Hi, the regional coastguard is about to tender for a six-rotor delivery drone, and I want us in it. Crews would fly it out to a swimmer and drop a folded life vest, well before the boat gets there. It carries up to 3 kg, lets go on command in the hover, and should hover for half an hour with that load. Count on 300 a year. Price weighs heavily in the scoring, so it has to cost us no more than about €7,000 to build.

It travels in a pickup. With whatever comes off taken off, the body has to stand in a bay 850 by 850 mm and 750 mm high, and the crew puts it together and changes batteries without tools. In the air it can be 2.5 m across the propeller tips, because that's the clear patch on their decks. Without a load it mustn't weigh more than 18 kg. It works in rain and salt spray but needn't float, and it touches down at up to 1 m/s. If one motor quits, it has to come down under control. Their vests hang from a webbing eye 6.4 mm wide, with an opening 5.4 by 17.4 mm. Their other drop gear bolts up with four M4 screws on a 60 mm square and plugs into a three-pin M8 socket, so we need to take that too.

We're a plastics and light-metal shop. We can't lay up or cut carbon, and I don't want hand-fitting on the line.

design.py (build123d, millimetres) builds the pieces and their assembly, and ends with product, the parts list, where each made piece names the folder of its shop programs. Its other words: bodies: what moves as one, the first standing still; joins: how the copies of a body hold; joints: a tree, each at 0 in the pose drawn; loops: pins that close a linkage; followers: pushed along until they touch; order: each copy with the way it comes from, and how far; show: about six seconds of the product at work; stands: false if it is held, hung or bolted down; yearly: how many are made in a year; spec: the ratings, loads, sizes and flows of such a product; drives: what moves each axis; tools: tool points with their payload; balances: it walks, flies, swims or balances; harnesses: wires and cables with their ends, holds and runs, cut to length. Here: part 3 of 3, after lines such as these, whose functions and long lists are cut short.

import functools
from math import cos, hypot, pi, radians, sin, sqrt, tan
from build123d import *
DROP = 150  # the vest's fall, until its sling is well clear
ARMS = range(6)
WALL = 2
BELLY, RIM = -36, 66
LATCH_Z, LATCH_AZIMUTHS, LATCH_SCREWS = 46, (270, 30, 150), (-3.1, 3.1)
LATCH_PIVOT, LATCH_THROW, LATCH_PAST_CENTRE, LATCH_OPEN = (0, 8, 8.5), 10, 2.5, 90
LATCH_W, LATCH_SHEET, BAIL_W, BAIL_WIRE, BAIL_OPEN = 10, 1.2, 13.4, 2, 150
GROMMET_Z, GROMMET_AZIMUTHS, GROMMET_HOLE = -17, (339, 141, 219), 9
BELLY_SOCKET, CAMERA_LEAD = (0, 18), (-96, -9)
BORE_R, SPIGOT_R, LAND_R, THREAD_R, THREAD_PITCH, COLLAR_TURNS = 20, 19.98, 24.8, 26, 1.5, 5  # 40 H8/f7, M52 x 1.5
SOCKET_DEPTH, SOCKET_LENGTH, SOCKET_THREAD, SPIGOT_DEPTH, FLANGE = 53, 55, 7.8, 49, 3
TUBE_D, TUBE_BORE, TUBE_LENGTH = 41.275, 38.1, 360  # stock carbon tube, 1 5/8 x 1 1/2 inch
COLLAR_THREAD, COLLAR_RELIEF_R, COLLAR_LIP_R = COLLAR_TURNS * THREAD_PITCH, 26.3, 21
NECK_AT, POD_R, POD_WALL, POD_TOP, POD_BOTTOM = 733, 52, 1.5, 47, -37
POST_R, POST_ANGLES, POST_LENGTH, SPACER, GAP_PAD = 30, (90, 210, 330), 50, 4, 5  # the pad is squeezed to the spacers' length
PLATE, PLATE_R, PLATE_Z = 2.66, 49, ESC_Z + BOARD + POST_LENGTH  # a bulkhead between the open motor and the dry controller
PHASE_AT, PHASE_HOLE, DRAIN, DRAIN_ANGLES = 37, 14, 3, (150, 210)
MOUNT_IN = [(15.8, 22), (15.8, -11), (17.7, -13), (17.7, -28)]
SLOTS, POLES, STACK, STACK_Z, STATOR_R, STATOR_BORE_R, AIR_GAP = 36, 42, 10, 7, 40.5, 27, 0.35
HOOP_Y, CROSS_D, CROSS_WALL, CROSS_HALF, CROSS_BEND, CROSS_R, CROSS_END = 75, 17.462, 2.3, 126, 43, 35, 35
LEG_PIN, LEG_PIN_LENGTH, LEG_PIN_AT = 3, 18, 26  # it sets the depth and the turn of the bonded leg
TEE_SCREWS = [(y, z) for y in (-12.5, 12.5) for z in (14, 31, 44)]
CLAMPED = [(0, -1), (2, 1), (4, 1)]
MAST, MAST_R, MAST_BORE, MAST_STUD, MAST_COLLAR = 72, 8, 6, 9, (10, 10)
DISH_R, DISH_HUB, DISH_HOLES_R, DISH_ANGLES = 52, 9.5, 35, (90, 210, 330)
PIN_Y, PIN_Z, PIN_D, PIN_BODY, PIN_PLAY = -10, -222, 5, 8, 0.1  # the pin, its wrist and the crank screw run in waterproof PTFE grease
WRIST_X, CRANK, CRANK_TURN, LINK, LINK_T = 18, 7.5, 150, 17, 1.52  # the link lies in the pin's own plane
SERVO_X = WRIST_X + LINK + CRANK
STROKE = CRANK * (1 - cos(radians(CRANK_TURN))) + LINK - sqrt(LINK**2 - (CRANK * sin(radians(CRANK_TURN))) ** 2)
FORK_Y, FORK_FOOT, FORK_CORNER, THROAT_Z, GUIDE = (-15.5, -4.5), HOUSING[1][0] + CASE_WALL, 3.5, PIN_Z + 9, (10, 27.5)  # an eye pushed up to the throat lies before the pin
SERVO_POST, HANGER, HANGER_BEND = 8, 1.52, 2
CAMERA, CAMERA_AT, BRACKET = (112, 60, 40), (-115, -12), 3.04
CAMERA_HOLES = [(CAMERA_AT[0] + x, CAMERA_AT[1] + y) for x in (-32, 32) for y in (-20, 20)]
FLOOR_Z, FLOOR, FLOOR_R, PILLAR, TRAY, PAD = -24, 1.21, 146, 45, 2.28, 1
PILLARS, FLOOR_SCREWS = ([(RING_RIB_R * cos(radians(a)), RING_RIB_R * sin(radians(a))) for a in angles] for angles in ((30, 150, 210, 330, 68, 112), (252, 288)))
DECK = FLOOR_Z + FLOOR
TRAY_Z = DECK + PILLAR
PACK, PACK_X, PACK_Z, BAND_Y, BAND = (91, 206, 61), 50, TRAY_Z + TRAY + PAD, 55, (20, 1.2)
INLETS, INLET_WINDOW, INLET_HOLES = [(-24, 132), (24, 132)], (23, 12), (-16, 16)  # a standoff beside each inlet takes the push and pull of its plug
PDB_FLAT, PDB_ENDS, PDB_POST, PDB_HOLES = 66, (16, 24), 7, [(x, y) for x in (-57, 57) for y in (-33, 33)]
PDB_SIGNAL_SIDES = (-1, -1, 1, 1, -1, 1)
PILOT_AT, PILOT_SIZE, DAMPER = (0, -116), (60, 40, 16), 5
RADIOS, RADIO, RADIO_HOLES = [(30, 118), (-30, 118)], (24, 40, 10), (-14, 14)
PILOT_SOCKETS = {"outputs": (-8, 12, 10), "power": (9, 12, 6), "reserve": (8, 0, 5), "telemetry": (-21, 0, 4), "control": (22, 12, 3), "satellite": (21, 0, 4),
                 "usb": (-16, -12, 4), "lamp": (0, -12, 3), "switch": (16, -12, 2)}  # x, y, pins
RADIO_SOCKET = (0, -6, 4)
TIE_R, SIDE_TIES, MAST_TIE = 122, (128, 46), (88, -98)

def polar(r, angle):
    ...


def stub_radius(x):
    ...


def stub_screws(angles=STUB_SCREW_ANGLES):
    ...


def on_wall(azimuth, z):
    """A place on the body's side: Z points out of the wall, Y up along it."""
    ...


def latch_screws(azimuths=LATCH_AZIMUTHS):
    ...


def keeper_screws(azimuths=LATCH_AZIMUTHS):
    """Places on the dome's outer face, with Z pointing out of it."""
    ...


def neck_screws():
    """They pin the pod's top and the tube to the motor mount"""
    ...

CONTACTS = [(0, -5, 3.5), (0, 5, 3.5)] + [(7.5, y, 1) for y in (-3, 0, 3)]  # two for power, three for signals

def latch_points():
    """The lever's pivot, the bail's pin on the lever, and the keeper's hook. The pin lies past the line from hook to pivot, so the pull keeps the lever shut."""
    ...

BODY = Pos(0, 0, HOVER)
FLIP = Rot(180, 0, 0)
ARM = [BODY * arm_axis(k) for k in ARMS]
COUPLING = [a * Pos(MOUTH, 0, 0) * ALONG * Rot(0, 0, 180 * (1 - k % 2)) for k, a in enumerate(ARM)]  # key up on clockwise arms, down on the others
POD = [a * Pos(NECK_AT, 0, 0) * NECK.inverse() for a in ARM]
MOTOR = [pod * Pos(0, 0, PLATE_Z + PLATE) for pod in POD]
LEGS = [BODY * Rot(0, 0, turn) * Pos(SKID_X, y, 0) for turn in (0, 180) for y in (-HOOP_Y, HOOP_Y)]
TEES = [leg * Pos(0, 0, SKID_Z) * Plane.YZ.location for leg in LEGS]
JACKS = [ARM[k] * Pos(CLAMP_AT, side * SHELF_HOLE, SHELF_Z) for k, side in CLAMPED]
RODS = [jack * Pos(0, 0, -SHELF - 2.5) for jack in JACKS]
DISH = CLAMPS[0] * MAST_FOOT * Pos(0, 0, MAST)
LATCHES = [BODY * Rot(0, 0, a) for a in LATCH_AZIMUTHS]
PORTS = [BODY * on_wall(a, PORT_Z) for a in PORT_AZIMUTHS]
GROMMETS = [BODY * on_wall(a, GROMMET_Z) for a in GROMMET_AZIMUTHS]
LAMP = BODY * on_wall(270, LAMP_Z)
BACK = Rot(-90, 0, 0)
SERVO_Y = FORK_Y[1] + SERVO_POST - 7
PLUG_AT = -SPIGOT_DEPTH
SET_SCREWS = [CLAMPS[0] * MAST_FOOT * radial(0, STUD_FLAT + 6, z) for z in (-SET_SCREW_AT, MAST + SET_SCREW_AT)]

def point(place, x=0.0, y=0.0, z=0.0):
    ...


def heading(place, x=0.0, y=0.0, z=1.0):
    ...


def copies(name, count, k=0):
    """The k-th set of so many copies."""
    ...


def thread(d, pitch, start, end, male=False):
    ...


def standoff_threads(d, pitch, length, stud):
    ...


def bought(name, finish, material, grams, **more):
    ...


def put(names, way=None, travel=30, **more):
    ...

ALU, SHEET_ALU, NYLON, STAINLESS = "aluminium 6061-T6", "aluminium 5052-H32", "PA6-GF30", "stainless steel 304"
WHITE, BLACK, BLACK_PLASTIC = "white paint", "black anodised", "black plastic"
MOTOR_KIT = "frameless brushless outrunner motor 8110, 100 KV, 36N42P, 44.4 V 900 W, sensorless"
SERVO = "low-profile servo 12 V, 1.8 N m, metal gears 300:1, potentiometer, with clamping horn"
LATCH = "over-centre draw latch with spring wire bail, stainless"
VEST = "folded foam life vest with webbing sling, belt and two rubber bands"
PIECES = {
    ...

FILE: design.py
    "Arm tube": bought(f"roll-wrapped carbon tube {TUBE_D} x {TUBE_BORE} x {TUBE_LENGTH}, standard modulus, 0 and 45 degree plies", WHITE, "carbon fibre", 110),
    "Latch base": bought(LATCH, "stainless steel", STAINLESS, 8),
    "Latch lever": bought(LATCH, "stainless steel", STAINLESS, 8),
    "Latch bail": bought(LATCH, "stainless steel", "stainless spring steel 301", 2.5),
    "Latch keeper": bought("hook keeper for a draw latch, stainless", "stainless steel", STAINLESS, 4),
    "Leg pin": bought(f"spring pin ISO 8752 {LEG_PIN} x {LEG_PIN_LENGTH}", "blackened steel", "stainless spring steel 301", 0.6),
    "Status lamp": bought("sealed panel LED indicator 12 mm, 5 V 0.5 W", "white plastic", "PC", 6, threads=[thread(12, 0.75, (0, 0, 0), (0, 0, -12), True)]),
    "Lamp nut": bought("panel nut M12 x 0.75", "nickel", "brass C360", 1.2, threads=[thread(12, 0.75, (0, 0, 0), (0, 0, 2.5))]),
    "USB socket": bought("sealed panel USB-C socket 5 V", BLACK_PLASTIC, "PA6", 6),
    "Arming switch": bought("sealed panel push switch 5 V 50 mA", BLACK_PLASTIC, "PA6", 5),
    "Coax grommet": bought("grommet 9 x 1.8", "white plastic", "silicone", 0.4),
    "Phase grommet": bought("grommet 14 x 6.2", "black rubber", "silicone", 0.9),  # filled with silicone round the three leads
    "Camera grommet": bought("grommet 9 x 3.5", "black rubber", "silicone", 0.4),  # filled with silicone round its leads
    "Belly socket": bought("M8 panel socket, 3 pins, 60 V 4 A", "nickel", "brass C360", 6, threads=[thread(8, 0.5, (0, 0, WALL), (0, 0, -8), True)]),
    "Socket nut": bought("panel nut M8 x 0.5", "nickel", "brass C360", 0.8, threads=[thread(8, 0.5, (0, 0, 0), (0, 0, 2.5))]),
    "Membrane vent": bought("adhesive membrane vent 54 x 16", BLACK_PLASTIC, "fabric", 1),
    "Damper": bought("adhesive gel damper 10 x 5", "blue plastic", "rubber", 0.5),
    "Flight controller": bought("flight controller 5 V 2.5 W with two supply inputs, current-limited ports, three inertial units and barometer", "dark grey plastic", "ABS", 42),
    **{name: bought(kind, "dark grey plastic", "ABS", 16, threads=[thread(3, 0.5, (0, y, 0), (0, y, 6)) for y in RADIO_HOLES])
       for name, kind in (("Control receiver", "2.4 GHz control receiver 5 V 0.5 W"), ("Telemetry radio", "900 MHz telemetry radio 5 V 2 W"))},
    **{name: bought(f"hexagon standoff M{d} x {length}, male and female", "aluminium", ALU, grams, threads=standoff_threads(d, pitch, length, stud)) for name, d, pitch, length, stud, grams in
       (("Tray standoff", 4, 0.7, PILLAR, 8, 5), ("Pod standoff", 2.5, 0.45, POST_LENGTH, 4, 2.2), ("Servo standoff", 3, 0.5, SERVO_POST, 6, 0.6), ("Board standoff", 3, 0.5, PDB_POST, 6, 0.5))},
    "Board spacer": bought(f"spacer 2.7 x 5 x {SPACER}", "aluminium", ALU, 0.15),
    "Shaft washer": bought("large washer ISO 7093 M5", "stainless steel", STAINLESS, 1.5),
    "Wave spring": bought("bearing preload wave spring 12.2 x 15.8 x 0.25, free 2.3, 45 N at 1.5", "stainless steel", "stainless spring steel 301", 0.2, flexible=True),
    "Power inlet": bought("XT90 panel socket 500 V 45 A", "yellow plastic", "PA6", 12),
    "Battery": bought("LiPo battery pack 12S 44.4 V 11 Ah with protection board, thermistor and anti-spark plug", "#1c2a78 plastic", "PVC", 2490),
    "Battery strap": bought("hook and loop strap 20 x 400", "black fabric", "fabric", 5),
    "Contact socket": bought("blind-mate socket insert with locating peg, 2 x 30 A and 3 signal contacts, floating", BLACK_PLASTIC, "PA6", 11),
    "Contact plug": bought("blind-mate plug insert with locating rib, 2 x 30 A and 3 signal contacts", BLACK_PLASTIC, "PA6", 12),
    "Stator core": bought(MOTOR_KIT, "#8fae55 paint", "electrical steel M270-35A", 110),
    "Stator winding": bought(MOTOR_KIT, "copper", "copper", 62),
    "Rotor magnet ring": bought(MOTOR_KIT, "blackened steel", "mild steel S235", 64),
    "Antenna jack": bought("right-angle SMA bulkhead jack", BLACK_PLASTIC, "brass C360", 6, threads=[thread(6.35, 0.706, (0, 0, 0), (0, 0, -11), True)]),
    "Jack nut": bought("SMA nut 1/4-36", "nickel", "brass C360", 0.4, threads=[thread(6.35, 0.706, (0, 0, 0), (0, 0, 2))]),
    **{name: bought(kind, BLACK_PLASTIC, "ABS", grams, threads=[thread(6.35, 0.706, (0, 0, 0), (0, 0, -5.5))]) for name, kind, grams in
       (("Control antenna", "2.4 GHz rod antenna, SMA", 14), ("Video antenna", "1.4 GHz rod antenna, SMA", 30), ("Telemetry antenna", "900 MHz rod antenna, SMA", 20))},
    "Satellite antenna": bought("GNSS receiver and compass in a disc antenna, 5 V 1 W", "white plastic", "ASA", 70, threads=[thread(3, 0.5, (*polar(DISH_HOLES_R, a), 0), (*polar(DISH_HOLES_R, a), 6)) for a in DISH_ANGLES]),
    "Camera": bought("aiming camera with video transmitter, 12 V 8 W", BLACK_PLASTIC, ALU, 190, threads=[thread(3, 0.5, (x - CAMERA_AT[0], y - CAMERA_AT[1], 0), (x - CAMERA_AT[0], y - CAMERA_AT[1], -7)) for x, y in CAMERA_HOLES]),
    "Release servo": bought(SERVO, "dark grey plastic", NYLON, 48),
    "Servo crank": bought(SERVO, "aluminium", ALU, 3, threads=[thread(2, 0.4, (-CRANK, -4.2, 0), (-CRANK, -1.2, 0))]),
    "Crank screw": bought("shoulder screw 3 x 4, M2", "stainless steel", STAINLESS, 0.4, threads=[thread(2, 0.4, (0, 0, 0), (0, 0, -3), True)]),
    "Life vest": bought(VEST, "#fa3c3c paint", "fabric", 410, prop=True),
    "Vest sling": bought(VEST, "black fabric", "fabric", 30, prop=True),
    "Vest belt": bought(VEST, "black fabric", "fabric", 10, prop=True),
    **{f"{place} vest band": bought(VEST, "yellow rubber", "rubber", 1, prop=True) for place in ("Upper", "Lower")},
}
PIECES["Arm socket"]["threads"] = [thread(2 * THREAD_R, THREAD_PITCH, (0, 0, 0), (0, 0, -SOCKET_THREAD), True)]
PIECES["Arm collar"]["threads"] = [thread(2 * THREAD_R, THREAD_PITCH, (0, 0, -COLLAR_THREAD), (0, 0, 0))]

ABOVE, BELOW, AHEAD, BEHIND = (0, 0, 1), (0, 0, -1), (0, -1, 0), (0, 1, 0)

BODIES = {"frame": ["Lower shell-1"], "dome": ["Dome-1", *copies("Latch keeper", 3), *copies("Keeper screw", 6), *copies("Keeper nut", 6)],
          "crank": ["Servo crank-1", "Crank screw-1"], "link": ["Release link-1"], "pin": ["Release pin-1", "Wrist pin-1"], "vest": ["Vest sling-1", "Life vest-1", "Vest belt-1", "Upper vest band-1", "Lower vest band-1"]}
CLAMP_BOTTOMS = ["Clamp bottom right-1", *copies("Clamp bottom left", 2)]
HOOP_OF_LEG = (1, 2, 2, 1)
INSERTS = copies("Belly insert", 16) + copies("Floor insert", 8) + copies("Board insert", 4)
JOINS = [
    ["Upper shell-1", "Lower shell-1", "glue"], ["Dome gasket-1", "Upper shell-1", "glue"],
    *[[name, "Lower shell-1", "press"] for name in INSERTS],  # knurled, and melted in
    *[[f"{name}-1", "Lower shell-1", "glue"] for name in ("Status lamp", "USB socket", "Arming switch", "Membrane vent")],  # panel units are bedded in sealant on the curved wall
    ["Wrist pin-1", "Release pin-1", "press"],
    *[[name, other, "glue"] for name in copies("Damper", 4) for other in ("Floor-1", "Flight controller-1")],
    *[[name, "Battery tray-1", "glue"] for name in copies("Battery pad", 2) + copies("Pack buffer", 4)],
    *[[name, other, "tie"] for k in range(2) for name in copies("Battery strap", 2, k) for other in (f"Battery-{k + 1}", "Battery tray-1")],  # hook and loop, drawn tight by hand
    *[[name, "Lower shell-1", "glue"] for name in copies("Gear saddle", 4)],
    *[[f"Leg bow-{k + 1}", f"Cross tube-{hoop}", "glue"] for k, hoop in enumerate(HOOP_OF_LEG)],
    *[[name, f"Cross tube-{k + 1}", "press"] for k in range(2) for name in copies("Leg pin", 2, k)],
    *[[name, f"Skid-{k + 1}", "press"] for k in range(2) for name in [f"Skid sleeve-{k + 1}", *copies("Skid cap", 2, k)]],
    *[[name, "Upper shell-1", "clamp"] for name in copies("Clamp top", 3)],
]
UNLATCHED = {f"{name} {k + 1}": angle for k in range(len(LATCHES)) for name, angle in (("latch", LATCH_OPEN), ("bail", BAIL_OPEN))}
JOINTS = [
    {"name": "release", "type": "hinge", "on": "frame", "moves": "crank", "at": point(BODY, SERVO_X, SERVO_Y, PIN_Z), "axis": BEHIND, "range": [0, CRANK_TURN]},
    {"name": "link", "type": "hinge", "on": "crank", "moves": "link", "at": point(BODY, SERVO_X - CRANK, PIN_Y, PIN_Z), "axis": BEHIND},
    {"name": "pin", "type": "slide", "on": "frame", "moves": "pin", "at": point(BODY, GUIDE[0], PIN_Y, PIN_Z), "axis": [1, 0, 0], "range": [0, STROKE]},
    {"name": "drop", "type": "slide", "on": "frame", "moves": "vest", "at": point(BODY, 0, PIN_Y, PIN_Z), "axis": BELOW, "range": [0, DROP], "after": {"release": CRANK_TURN}, "comes_out": True, "lifted": True, "holds_by": "load"},  # a free fall from the hover, with no guide
    {"name": "dome", "type": "slide", "on": "frame", "moves": "dome", "at": point(BODY, z=RIM), "axis": ABOVE, "range": [0, 60], "after": UNLATCHED, "comes_out": True, "lifts_off": True,
     "holds_by": ["Dome gasket-1", "Dome-1"]},  # unlatched, it only lies on its gasket
]
DRIVES = [{"joint": "release", "by": ["Release servo-1", "Servo crank-1"], "rated": 0.6, "peak": 1.8, "speed": 300}]
for k, latch in enumerate(LATCHES):
    n, (pivot, bail_pin, _) = k + 1, latch_points()
    BODIES |= {f"latch {n}": [f"Latch lever-{n}"], f"bail {n}": [f"Latch bail-{n}"]}
    JOINTS += [
        {"name": f"latch {n}", "type": "hinge", "on": "frame", "moves": f"latch {n}", "at": point(latch, *pivot), "axis": heading(latch, 0, -1, 0), "range": [0, LATCH_OPEN],
         "holds_by": [f"Latch bail-{n}", f"Latch keeper-{n}"]},
        {"name": f"bail {n}", "type": "hinge", "on": f"latch {n}", "moves": f"bail {n}", "at": point(latch, *bail_pin), "axis": heading(latch, 0, 1, 0), "range": [0, BAIL_OPEN]},
    ]

PROPELLERS = [f"Propeller {'CCW' if k % 2 else 'CW'}-{k // 2 + 1}" for k in ARMS]
for k in ARMS:
    n = k + 1
    BODIES[f"collar {n}"] = [f"Arm collar-{n}"]
    BODIES[f"arm {n}"] = [
        *(f"{name}-{n}" for name in ("Arm spigot", "Arm tube", "Contact plug", "Spigot seal", "Key pin", "Motor mount", "Pod top", "Pod bottom", "Motor plate", "Phase grommet", "Motor base", "Stator core", "Stator winding",
                                     "Speed controller", "Thermal pad", "Pod cap", "Cap seal", "Lamp lens")),
        *(c for name, count in (("Tube screw", 2), ("Neck screw", 2), ("Mount screw", 2), ("Motor screw", 4), ("Bearing outer ring", 2), ("Pod standoff", 3), ("Board spacer", 3), ("Cap screw", 3)) for c in copies(name, count, k))]
    BODIES[f"rotor {n}"] = [*(f"{name}-{n}" for name in ("Motor shaft", "Rotor bell", "Rotor magnet ring", "Wave spring", "Shaft washer", "Shaft screw", "Clamp disc")),
                            PROPELLERS[k], *copies("Bearing inner ring", 2, k), *copies("Hub screw", 4, k)]
    JOINS += [[f"{a}-{n}", f"{b}-{n}", how] for a, b, how in (
        ("Contact socket", "Arm socket", "glue"), ("Contact plug", "Arm spigot", "glue"), ("Key pin", "Arm spigot", "press"), ("Arm tube", "Arm spigot", "glue"),
        ("Motor mount", "Arm tube", "glue"), ("Pod top", "Arm tube", "glue"), ("Pod bottom", "Arm tube", "glue"), ("Pod bottom", "Pod top", "glue"), ("Motor plate", "Pod top", "glue"),
        ("Stator core", "Motor base", "glue"), ("Rotor magnet ring", "Rotor bell", "glue"), ("Motor shaft", "Rotor bell", "press"),
        ("Lamp lens", "Pod cap", "glue"), ("Cap seal", "Pod cap", "glue"), ("Thermal pad", "Pod cap", "glue"))]
    JOINS += [[f"Arm socket-{n}", half, "glue"] for half in ("Lower shell-1", "Upper shell-1")]
    JOINS += [[name, f"Motor base-{n}", "press"] for name in copies("Bearing outer ring", 2, k)]
    JOINTS += [
        {"name": f"collar {n}", "type": "screw", "on": "frame", "moves": f"collar {n}", "at": point(COUPLING[k]), "axis": heading(COUPLING[k]), "pitch": THREAD_PITCH, "range": [0, 360 * COLLAR_TURNS], "comes_out": True},
        {"name": f"arm {n}", "type": "slide", "on": "frame", "moves": f"arm {n}", "at": point(COUPLING[k]), "axis": heading(COUPLING[k]), "range": [0, COLLAR_THREAD],
         "after": {f"collar {n}": 360 * COLLAR_TURNS}, "holds_by": [f"Arm collar-{n}", f"Arm spigot-{n}"]},  # from there the arm pulls right out and takes its collar along
        {"name": f"rotor {n}", "type": "hinge", "on": f"arm {n}", "moves": f"rotor {n}", "at": point(MOTOR[k], z=12), "axis": heading(MOTOR[k])},
    ]
    DRIVES.append({"joint": f"rotor {n}", "by": [f"Stator core-{n}", f"Rotor magnet ring-{n}"], "rated": 1.2, "peak": 2, "speed": 21000})


def arm_steps(k):
    """One arm is built aside: motor, cap and the bonded tube with its pod."""
    n, out, back, up, down = k + 1, heading(COUPLING[k]), heading(COUPLING[k], z=-1), heading(POD[k]), heading(POD[k], z=-1)
    low, high = zip(copies("Bearing outer ring", 2, k), copies("Bearing inner ring", 2, k))
    return [
        {"group": f"bell {n}", "steps": [put(f"Rotor bell-{n}"), put(f"Motor shaft-{n}", up, 40), put(f"Wave spring-{n}", down)]},
        {"group": f"motor {n}", "steps": [
            put(f"Motor base-{n}"), put(list(low), down), put(list(high), up), put([f"Stator core-{n}", f"Stator winding-{n}", f"Rotor magnet ring-{n}"], up),
            put(f"@bell {n}", up), put(f"Shaft washer-{n}", down), put(f"Shaft screw-{n}", down)]},
        {"group": f"cap {n}", "steps": [
            put(f"Pod cap-{n}"), put([f"Lamp lens-{n}", f"Cap seal-{n}", f"Thermal pad-{n}", *copies("Board spacer", 3, k)], up), put(f"Speed controller-{n}", up)]},
        {"group": f"arm {n}", "steps": [
            put(f"Arm spigot-{n}"), put(f"Key pin-{n}", heading(COUPLING[k], 1, 0, 0)), put(f"Spigot seal-{n}", back, 45), put(f"Contact plug-{n}", back),
            put(f"Arm collar-{n}", out, 70), put(f"Arm tube-{n}", out, 50),
            *[put(name, heading(COUPLING[k], 0, way, 0)) for name, way in zip(copies("Tube screw", 2, k), (1, -1))],
            put(f"Motor mount-{n}", out, 40), put(f"Motor plate-{n}", up), put(copies("Mount screw", 2, k), up), put(f"Pod top-{n}", up, 50),
            *[put(name, heading(POD[k] * place)) for name, place in zip(copies("Neck screw", 2, k), neck_screws())], put(f"Pod bottom-{n}", down, 50),
            put(f"Phase grommet-{n}", up), put(f"@motor {n}", up, 50), put(copies("Motor screw", 4, k) + copies("Pod standoff", 3, k), down, 80),
            put(f"@cap {n}", down, 50), put(copies("Cap screw", 3, k), down)]},
        put(f"@arm {n}", out, 70),
    ]


def skid_steps(k):
    n, out, inward = k + 1, heading(TEES[2 * k]), heading(TEES[2 * k], z=-1)
    halves = copies("Tee half", 4, k)
    return [put(halves[::2], out), put(f"@skid {n}", inward), put(halves[1::2], inward), put(copies("Tee screw", 2 * len(TEE_SCREWS), k), out), put(copies("Tee nut", 2 * len(TEE_SCREWS), k), inward)]


def clamp_steps(k):
    n, up, down = k + 1, heading(JACKS[k]), heading(JACKS[k], z=-1)
    side = heading(JACKS[k], 0, 30 * CLAMPED[k][1], 0)
    return [{"group": f"clamp {n}", "steps": [put(CLAMP_BOTTOMS[k]), put(f"Antenna jack-{n}", path=[side]), put(f"Jack nut-{n}", down)]},
            put(f"@clamp {n}", down, 50), put(f"Clamp top-{n}", up, 50), put(copies("Clamp screw", 2, k), up)]


ORDER = [
    put("Lower shell-1"), put(INSERTS + ["Belly socket-1"], ABOVE), put(["Membrane vent-1", "Camera grommet-1"], BELOW),
    put("Socket nut-1", BELOW), put("Status lamp-1", heading(LAMP)), put("Lamp nut-1", heading(LAMP, z=-1)), *[put(f"Coax grommet-{k + 1}", heading(place)) for k, place in enumerate(GROMMETS)],
    *[put(f"Arm socket-{k + 1}", heading(ARM[k]), 60) for k in ARMS], put("Upper shell-1", ABOVE, 80),
    *[put(f"Stub screw-{k + 1}", heading(place), 15) for k, place in enumerate(stub_screws())],
    *[put(f"Contact socket-{k + 1}", heading(COUPLING[k]), 80) for k in ARMS], *[put(f"Collar friction ring-{k + 1}", heading(COUPLING[k])) for k in ARMS],
    put("USB socket-1", heading(PORTS[0])), put("Arming switch-1", heading(PORTS[1])), put("Dome gasket-1", ABOVE),
    *[put([f"Latch {name}-{k + 1}" for name in ("base", "lever", "bail")], heading(on_wall(a, LATCH_Z))) for k, a in enumerate(LATCH_AZIMUTHS)],
    *[step for k, place in enumerate(latch_screws()) for step in (
        put(f"Latch screw-{k + 1}", heading(place)), put(f"Latch nut-{k + 1}", path=[heading(place, z=-8), heading(LATCHES[k // 2], -60, 0, 0), [0, 0, 80]]))],
    *[{"group": f"skid {n}", "steps": [put(f"Skid-{n}"), put(f"Skid sleeve-{n}", AHEAD, 380), put(f"Skid cap-{2 * n - 1}", AHEAD), put(f"Skid cap-{2 * n}", BEHIND)]} for n in (1, 2)],
    put(copies("Gear saddle", 4), BELOW), put(copies("Cross tube", 2), BELOW), put(copies("Gear strap", 4), BELOW), put(copies("Strap screw", 8), BELOW),
    *[put(f"Leg bow-{k + 1}", heading(leg * Rot(0, 90 + CROSS_BEND, 0)), 40) for k, leg in enumerate(LEGS)],
    put(copies("Leg pin", 2), AHEAD), put(copies("Leg pin", 2, 1), BEHIND), *skid_steps(0), *skid_steps(1),
    {"group": "floor", "steps": [
        put("Floor-1"), put(copies("Damper", 4), ABOVE), put(["Flight controller-1", "Control receiver-1", "Telemetry radio-1"], ABOVE), put(copies("Radio screw", 4), BELOW)]},
    put("@floor", ABOVE, 120), put(copies("Floor screw", len(FLOOR_SCREWS)) + copies("Board standoff", 4), ABOVE, 120), put("Distribution board-1", ABOVE, 120),
    put(copies("Board screw", 4), ABOVE, 120), put(copies("Tray standoff", len(PILLARS)), ABOVE, 120),
    *clamp_steps(0), *clamp_steps(1), *clamp_steps(2), put("Antenna mast-1", ABOVE), put("Antenna plate-1", ABOVE),
    put(copies("Mast set screw", 2), heading(SET_SCREWS[0]), 60), put("Satellite antenna-1", ABOVE), put(copies("Antenna screw", 3), BELOW, 15),
    {"group": "camera", "steps": [put("Camera-1"), put("Camera bracket-1", ABOVE), put(copies("Camera screw", 4), ABOVE)]},
    put("@camera", BELOW, 60), put(copies("Bracket screw", 4), BELOW, 60),
    {"group": "pin", "steps": [put("Release pin-1"), put("Release link-1", (1, 0, 0)), put("Wrist pin-1", AHEAD)]},
    {"group": "release", "steps": [
        put("Release fork-1"), put("@pin", (1, 0, 0), 65), put(copies("Servo standoff", 4), BEHIND), put(["Release servo-1", "Servo crank-1"], BEHIND, 40),
        put(copies("Servo screw", 4), BEHIND, 40), put("Crank screw-1", AHEAD),
        put("Front hanger-1", AHEAD), put("Rear hanger-1", BEHIND), put(copies("Fork bolt", 2), AHEAD), put(copies("Fork nut", 2), BEHIND)]},
    put("Release head-1", BELOW, 60), put("@release", BELOW, 90), put(copies("Payload screw", 4), BELOW, 80), put("Release housing-1", BELOW, 150), put(copies("Housing screw", 2), BELOW),
    *[step for k in ARMS for step in arm_steps(k)],
    {"group": "tray", "steps": [put("Battery tray-1"), put(copies("Battery pad", 2) + copies("Power inlet", 2), ABOVE), put(copies("Inlet screw", 4), ABOVE), put(copies("Inlet nut", 4), BELOW),
                                put(copies("Pack buffer", 2), AHEAD), put(copies("Pack buffer", 2, 1), BEHIND)]},
    put("@tray", ABOVE, 80), put(copies("Tray screw", len(PILLARS)), ABOVE, 70), put(copies("Battery", 2), ABOVE, 70), put(copies("Battery strap", 4), in_place="threaded"),
    {"group": "dome", "steps": [put("Dome-1"), put(copies("Latch keeper", 3), ABOVE), *[step for k, place in enumerate(keeper_screws()) for step in (
        put(f"Keeper screw-{k + 1}", heading(place)), put(f"Keeper nut-{k + 1}", heading(place, z=-1)))]]},
    put("@dome", ABOVE, 60, aside={f"Latch bail-{k + 1}": heading(latch, 25, 0, 0) for k, latch in enumerate(LATCHES)}),  # the bails swing out rather than slide
    *[put(f"{name} antenna-1", heading(rod, z=-1), 15) for name, rod in zip(("Control", "Telemetry", "Video"), RODS)],
    *[put(names, heading(POD[k])) for k in ARMS for names in (PROPELLERS[k], f"Clamp disc-{k + 1}", copies("Hub screw", 4, k))],
    put("Vest sling-1", in_place="threaded"), put("Life vest-1", BELOW, 60), put("Vest belt-1", in_place="tied"),
    put(["Upper vest band-1", "Lower vest band-1"], in_place="wound"),  # the vest comes as one, and the servo runs the pin through its eye
]

# ---------------------------------------------------------------- wiring
# VBAT 44.4 V, 43 to 48 A in the hover with 3 kg, held to 90 A by the flight controller: two protected 12S packs in parallel, charged and flown as a pair.
# Each has its own Pack lead, inlet and Main feed (24 A in the hover, 45 A at most) to the distribution board, which has a 20 A fuse for each arm
# +5V and +5VB, two converters on that board with 2 A output fuses: flight controller (Controller supply, Reserve supply), whose ports limit their own current
# +12V, converter on that board with a 3 A output fuse: camera and video transmitter (Camera lead), release servo (Belly socket lead, Servo lead)
# Motors 1 to 6, sensorless: each has its speed controller in the pod (Phases), which measures its current, limits it to 20 A, and takes VBAT, throttle and
# lamp signal by Arm feed and Arm
# Flight controller: pulses by Outputs; current and voltage by Controller supply; radios, satellite antenna, status lamp and USB by leads of their own
# The arming switch (Arming lead) blocks all throttle pulses

PILOT_TOP = BODY * Pos(*PILOT_AT, DECK + DAMPER + PILOT_SIZE[2])
OPEN_BODY = "Tray standoff-1"
COLOURS = ("white", "yellow", "orange", "green", "blue", "violet", "grey", "brown")


def wire_end(copy, by, place, **more):
    """The wires leave along the place's Z, in a row along its X."""
    return {"on": copy, "by": by, "at": point(place), "out": heading(place), "row": heading(place, 1, 0, 0), **more}


def board_end(ref, board="Distribution board-1", **more):
    return {"board": board, "ref": ref, **more}


def pilot_end(name, **more):
    x, y, pins = PILOT_SOCKETS[name]
    return wire_end("Flight controller-1", f"JST GH {pins}", PILOT_TOP * Pos(x, y), keyed="label", **more)


def contact_end(copy, place, turn=Pos()):
    return wire_end(copy, "lead", place * turn, pins={str(k + 1): point(place, x, y) for k, (x, y, _) in enumerate(CONTACTS)})


def floor_tie(x, y):
    return {"tie": "Floor-1", "at": point(BODY, x, y, DECK + 1.1), "along": BEHIND}


def wall_tape(azimuth):
    place = BODY * on_wall(azimuth, GROMMET_Z - 4)
    return {"by": "tape", "on": "Lower shell-1", "at": point(place, z=-WALL - 1.2), "along": heading(place, 1, 0, 0)}


def way(place, *points):
    return [point(place, *p) for p in points]


def signals(nets, amps=0.1, gauge=28):
    """Thin wires from end a to end b, pin for pin."""
    return [[net, f"a.{k + 1}", f"b.{k + 1}", f"AWG{gauge} " + {"+5V": "red", "+5VB": "red", "+12V": "red", "GND": "black"}.get(net, COLOURS[k % 8]), amps] for k, net in enumerate(nets) if net]


def lead(name, a, b, run, wires, after=OPEN_BODY, cover="twisted", **holds):
    return {"name": name, "after": after, "ends": {"a": a, "b": b}, "holds": holds, "runs": [{"via": ["a", *run, "b"], **({"cover": cover} if cover else {})}], "wires": wires}


def arm_wires(supply, pulse, back):
    return [["GND", "power.1", "contacts.1", "AWG14 silicone black", 7.2], [supply, "power.2", "contacts.2", "AWG14 silicone red", 7.2],
            *[[net, f"signal.{k + 1}", f"contacts.{k + 3}", f"AWG28 {colour}", 0.01] for k, (net, colour) in enumerate(((pulse, "white"), ("LAMP", "yellow"), (back, "black")))]]


def grommet_hold(k):
    return {"by": f"Coax grommet-{k + 1}", "at": point(GROMMETS[k], z=-WALL / 2), "along": heading(GROMMETS[k])}


def to_jack(k):
    """Through grommet k, and in a drooping loop to its antenna jack."""
    return ["grommet", (95, 95, 150)[k], point(JACKS[k], -34, -12 * (k == 2), -6), "jack"]


def jack_end(k):
    return wire_end(f"Antenna jack-{k + 1}", "solder", JACKS[k] * Pos(-6.5, 0, 5.5) * Rot(0, -90, 0))


def coax(start):
    return [{"kind": "white coax RG178", "d": 1.8, "from": start, "to": "jack", "amps": 0.1}]


HARNESSES = []
for k in ARMS:
    n, spoke, side = k + 1, BODY * Rot(0, 0, 60 * k), PDB_SIGNAL_SIDES[k]
    tails = MOTOR[k] * Pos(PHASE_AT, 0, STACK_Z - 2.5)
    HARNESSES += [
        {"name": f"Arm feed {n}", "after": OPEN_BODY,
         "ends": {"power": board_end(f"J{n}", keyed="length"), "signal": board_end(f"J{n + 10}", keyed="length"),
                  "contacts": contact_end(f"Contact socket-{n}", COUPLING[k] * Pos(0, 0, -SOCKET_DEPTH - 13), FLIP)},
         "holds": {"tie": {"tie": "Floor-1", "at": point(spoke, TIE_R, 0, DECK + 3.6), "along": heading(spoke, 1, 0, 0)},
                   "tape": {"by": "tape", "on": "Lower shell-1", "at": point(ARM[k], 215, 0, WALL + 4.2 - stub_radius(215)), "along": heading(ARM[k], 1, 0, 0.06)}},
         "runs": [["power", 43, "tie"], ["signal", 85, point(spoke, 72, 16 * side, 2), "tie"], {"via": ["tie", 98, "tape", 96, "contacts"], "cover": "braid"}],
         "wires": arm_wires(f"ARM{n}", f"PWM{n}", "GND")},
        {"name": f"Arm {n}", "after": f"Pod standoff-{3 * n}",
         "ends": {"power": board_end("J1", f"Speed controller-{n}"), "signal": board_end("J2", f"Speed controller-{n}"),
                  "contacts": contact_end(f"Contact plug-{n}", COUPLING[k] * Pos(0, 0, PLUG_AT + 10))},
         "holds": {"fork": {"by": "glue", "on": f"Motor mount-{n}", "at": point(ARM[k], NECK_AT - 8, 0, 4.2 - MOUNT_IN[0][0]), "along": heading(ARM[k], 1, 0, 0)}},
         "runs": [{"via": ["contacts", 397, "fork"], "cover": "braid"}, ["fork", 75, point(POD[k], -36, 10, 10), "power"],
                  ["fork", 110, *way(POD[k], (-42, -12, 2), (-26, -30, 8), (-6, -32, 4)), "signal"]],
         "wires": arm_wires("VIN", "THROTTLE", "RETURN")},
        lead(f"Phases {n}", wire_end(f"Stator winding-{n}", "lead", tails * FLIP, pins={str(i + 1): point(tails, *polar(1.7, 120 * i + 60)) for i in range(3)}),
             board_end("J3", f"Speed controller-{n}", out=heading(POD[k])),
             [92, *way(POD[k], (PHASE_AT, 0, PLATE_Z), (34, 6, 10), (22, 14, 7), (10, 3, 4), (19, -8, 2))],
             [[f"PHASE_{phase}", f"a.{i + 1}", f"b.{i + 1}", "AWG16 silicone black", 11] for i, phase in enumerate("ABC")], f"Pod standoff-{3 * n}", None),
    ]

INLET_TAILS = [BODY * Pos(x, y, TRAY_Z + TRAY - 8) * FLIP for x, y in INLETS]
XT90_PITCH, PACK_AMPS = 11, 45
PACK_WIRES = [["GND", "a.1", "b.1", "AWG8 silicone black", PACK_AMPS], ["PACK", "a.2", "b.2", "AWG8 silicone red", PACK_AMPS]]
for k, ref in enumerate(("J7", "J18")):
    n, side = k + 1, 2 * k - 1
    HARNESSES.append(lead(
        f"Pack lead {n}", wire_end(f"Battery-{n}", "lead", BODY * Pos(72 * side, PACK[1] / 2, PACK_Z + 44) * BACK, pitch=8),
        wire_end(f"Power inlet-{n}", "XT90", BODY * Pos(*INLETS[k], TRAY_Z + TRAY + 8), keyed="length"), [80, point(BODY, 48 * side, 130, 74)],
        PACK_WIRES, f"Battery-{n}", None))
    HARNESSES.append(lead(f"Main feed {n}", board_end(ref, keyed="length"), wire_end(f"Power inlet-{n}", "solder", INLET_TAILS[k], pitch=XT90_PITCH), [52], PACK_WIRES, "Inlet screw-1", None))
for k, (radio_copy, name, nets, side, tapes) in enumerate((("Control receiver-1", "control", ["+5V", "SBUS", "GND"], 1, {45: 128, 15: 100}),
                                                              ("Telemetry radio-1", "telemetry", ["+5V", "TX>RX", "RX>TX", "GND"], -1, {113: 55}))):
    place = BODY * Pos(*RADIOS[k], DECK)
    HARNESSES += [
        lead(f"Radio lead, {name}", pilot_end(name), wire_end(radio_copy, "JST GH 4", place * Pos(*RADIO_SOCKET[:2], RADIO[2])), [148, "front", 99, point(BODY, side * SIDE_TIES[0], 0, DECK + 13), "rear", 142], signals(nets, 0.4),
             front=floor_tie(side * SIDE_TIES[0], -SIDE_TIES[1]), rear=floor_tie(side * SIDE_TIES[0], SIDE_TIES[1])),
        {"name": f"Antenna lead, {name}", "after": f"Clamp screw-{2 * k + 1}",
         "ends": {"radio": wire_end(radio_copy, "SMA", place * Pos(0, RADIO[1] / 2 + 6, RADIO[2] / 2) * BACK, fitted_in_place=True, keyed="label"), "jack": jack_end(k)},
         "holds": {"grommet": grommet_hold(k), **{f"tape{a}": wall_tape(a) for a in tapes}},
         "runs": [["radio", *[v for a, length in tapes.items() for v in (length, f"tape{a}")], (132, 102)[k], *to_jack(k)]], "cables": coax("radio")},
    ]
HARNESSES += [
    lead("Outputs", pilot_end("outputs"), board_end("J8"), [70, point(BODY, -8, -80, 13)], signals([*(f"PWM{k + 1}" for k in ARMS), "SERVO", "LAMP", None, "GND"], 0.01), cover=None),
    lead("Controller supply", pilot_end("power"), board_end("J9"), [70, point(BODY, 9, -80, 13)], signals(["+5V", "+5V", "CURRENT", "VOLTAGE", "GND", "GND"], 0.7, 26), cover=None),
    lead("Reserve supply", pilot_end("reserve"), board_end("J19"), [95, point(BODY, 18, -80, 14)], signals(["+5VB", "+5VB", None, "GND", "GND"], 0.7, 26), cover=None),
    lead("Status lamp lead", pilot_end("lamp"), wire_end("Status lamp-1", "lead", LAMP * Pos(0, 0, -12) * FLIP), [75], signals(["+5V", "STATUS", "GND"])),
    lead("USB lead", pilot_end("usb"), wire_end("USB socket-1", "lead", PORTS[0] * Pos(0, 0, -14) * FLIP), [75], signals(["VBUS", "D-", "D+", "GND"], 0.5)),
    lead("Arming lead", pilot_end("switch"), wire_end("Arming switch-1", "lead", PORTS[1] * Pos(0, 0, -14) * FLIP), [75], signals(["ARMED", "GND"], 0.01)),
    lead("Satellite lead", pilot_end("satellite", fitted_in_place=True), wire_end("Satellite antenna-1", "lead", DISH * Pos(0, 0, DISH_HUB) * FLIP),
         [100, "tie", 325, *way(ARM[0], (165, -14, 8), (228, 0, 12)), *way(DISH, (0, 0, -MAST - 16), (0, 0, -MAST))], signals(["+5V", "CAN_H", "CAN_L", "GND"], 0.2), "Antenna screw-1", tie=floor_tie(*MAST_TIE)),  # silicone seals it into the stub
    lead("Belly socket lead", board_end("J10"), wire_end("Belly socket-1", "lead", BODY * Pos(*BELLY_SOCKET, BELLY + WALL + 6)),
         [135, *way(BODY, (-56, 20, 4), (-73, 21, -12), (-60, 21, -20), (-16, 19, -20))], signals(["GND", "+12V", "SERVO"], 1.1, 24)),  # M8 pins 3, 1 and 4 count as 1 to 3
    lead("Servo lead", wire_end("Belly socket-1", "M8 3", BODY * Pos(*BELLY_SOCKET, BELLY - 8) * FLIP), wire_end("Release servo-1", "lead", BODY * Pos(SERVO_X, SERVO_Y + 21, PIN_Z + 30)),
         [65, "tie", 80], signals(["GND", "+12V", "SERVO"], 1.1, 24), "Payload screw-1", "braid", tie={"tie": "Rear hanger-1", "at": point(BODY, 25, FORK_Y[1] + HANGER + 2, -124), "along": BELOW}),
    {"name": "Camera lead", "after": "Bracket screw-1",
     "ends": {"camera": wire_end("Camera-1", "lead", BODY * Pos(*CAMERA_LEAD, BELLY - BRACKET)), "board": board_end("J17", fitted_in_place=True), "jack": jack_end(2)},
     "holds": {"fork": {"at": point(BODY, *CAMERA_LEAD, DECK + 1), "along": ABOVE}, "grommet": grommet_hold(2)},
     "runs": [["camera", 16.3, "fork"], ["fork", 90, point(BODY, -70, -26, 8), "board"], ["fork", 148, *way(BODY, (-98, -26, -6), (-108, -85, -8)), *to_jack(2)]],
     "wires": [["GND", "board.1", "camera.1", "AWG24 black", 0.7], ["+12V", "board.2", "camera.2", "AWG24 red", 0.7]], "cables": coax("camera")},
]

# ---------------------------------------------------------------- show

SPIN = {f"rotor {k + 1}": 1 if k % 2 else -1 for k in ARMS}


def flying(turns, **others):
    return {**{name: way * 360 * turns for name, way in SPIN.items()}, **others}


product = {
    "name": "Rescue hexacopter delivery drone",
    "yearly": 300,
    "pieces": PIECES,
    "bodies": BODIES,
    "joins": JOINS,
    "joints": JOINTS,
    "loops": [{"between": ["link", "pin"], "at": point(BODY, WRIST_X, PIN_Y, PIN_Z), "axis": BEHIND}],
    "followers": [{"joint": f"bail {k + 1}", "between": [f"Latch bail-{k + 1}", f"Latch keeper-{k + 1}", "Dome-1", "Dome gasket-1", "Upper shell-1"], "toward": -1}
                  for k in range(len(LATCHES))],  # a slack bail lies on what is under it, until a finger swings it out
    "drives": DRIVES,
    "tools": [{"on": "Release fork-1", "at": point(BODY, 0, PIN_Y, PIN_Z), "payload_kg": 3}],
    "balances": True,
    "stands": False,  # it hangs on its rotors, with the vest below the skids
    "order": ORDER,
    "harnesses": HARNESSES,
    "show": [{"move": flying(4), "seconds": 2, "steady": True}, {"move": flying(6, release=CRANK_TURN), "seconds": 1, "steady": True},
             {"move": flying(8, drop=DROP), "seconds": 1, "steady": True}, {"move": flying(12, release=0), "seconds": 2, "steady": True}],
    "spec": {"grams": 13350, "volts": 44.4, "watts": 1900, "run_hours": 0.5},
}
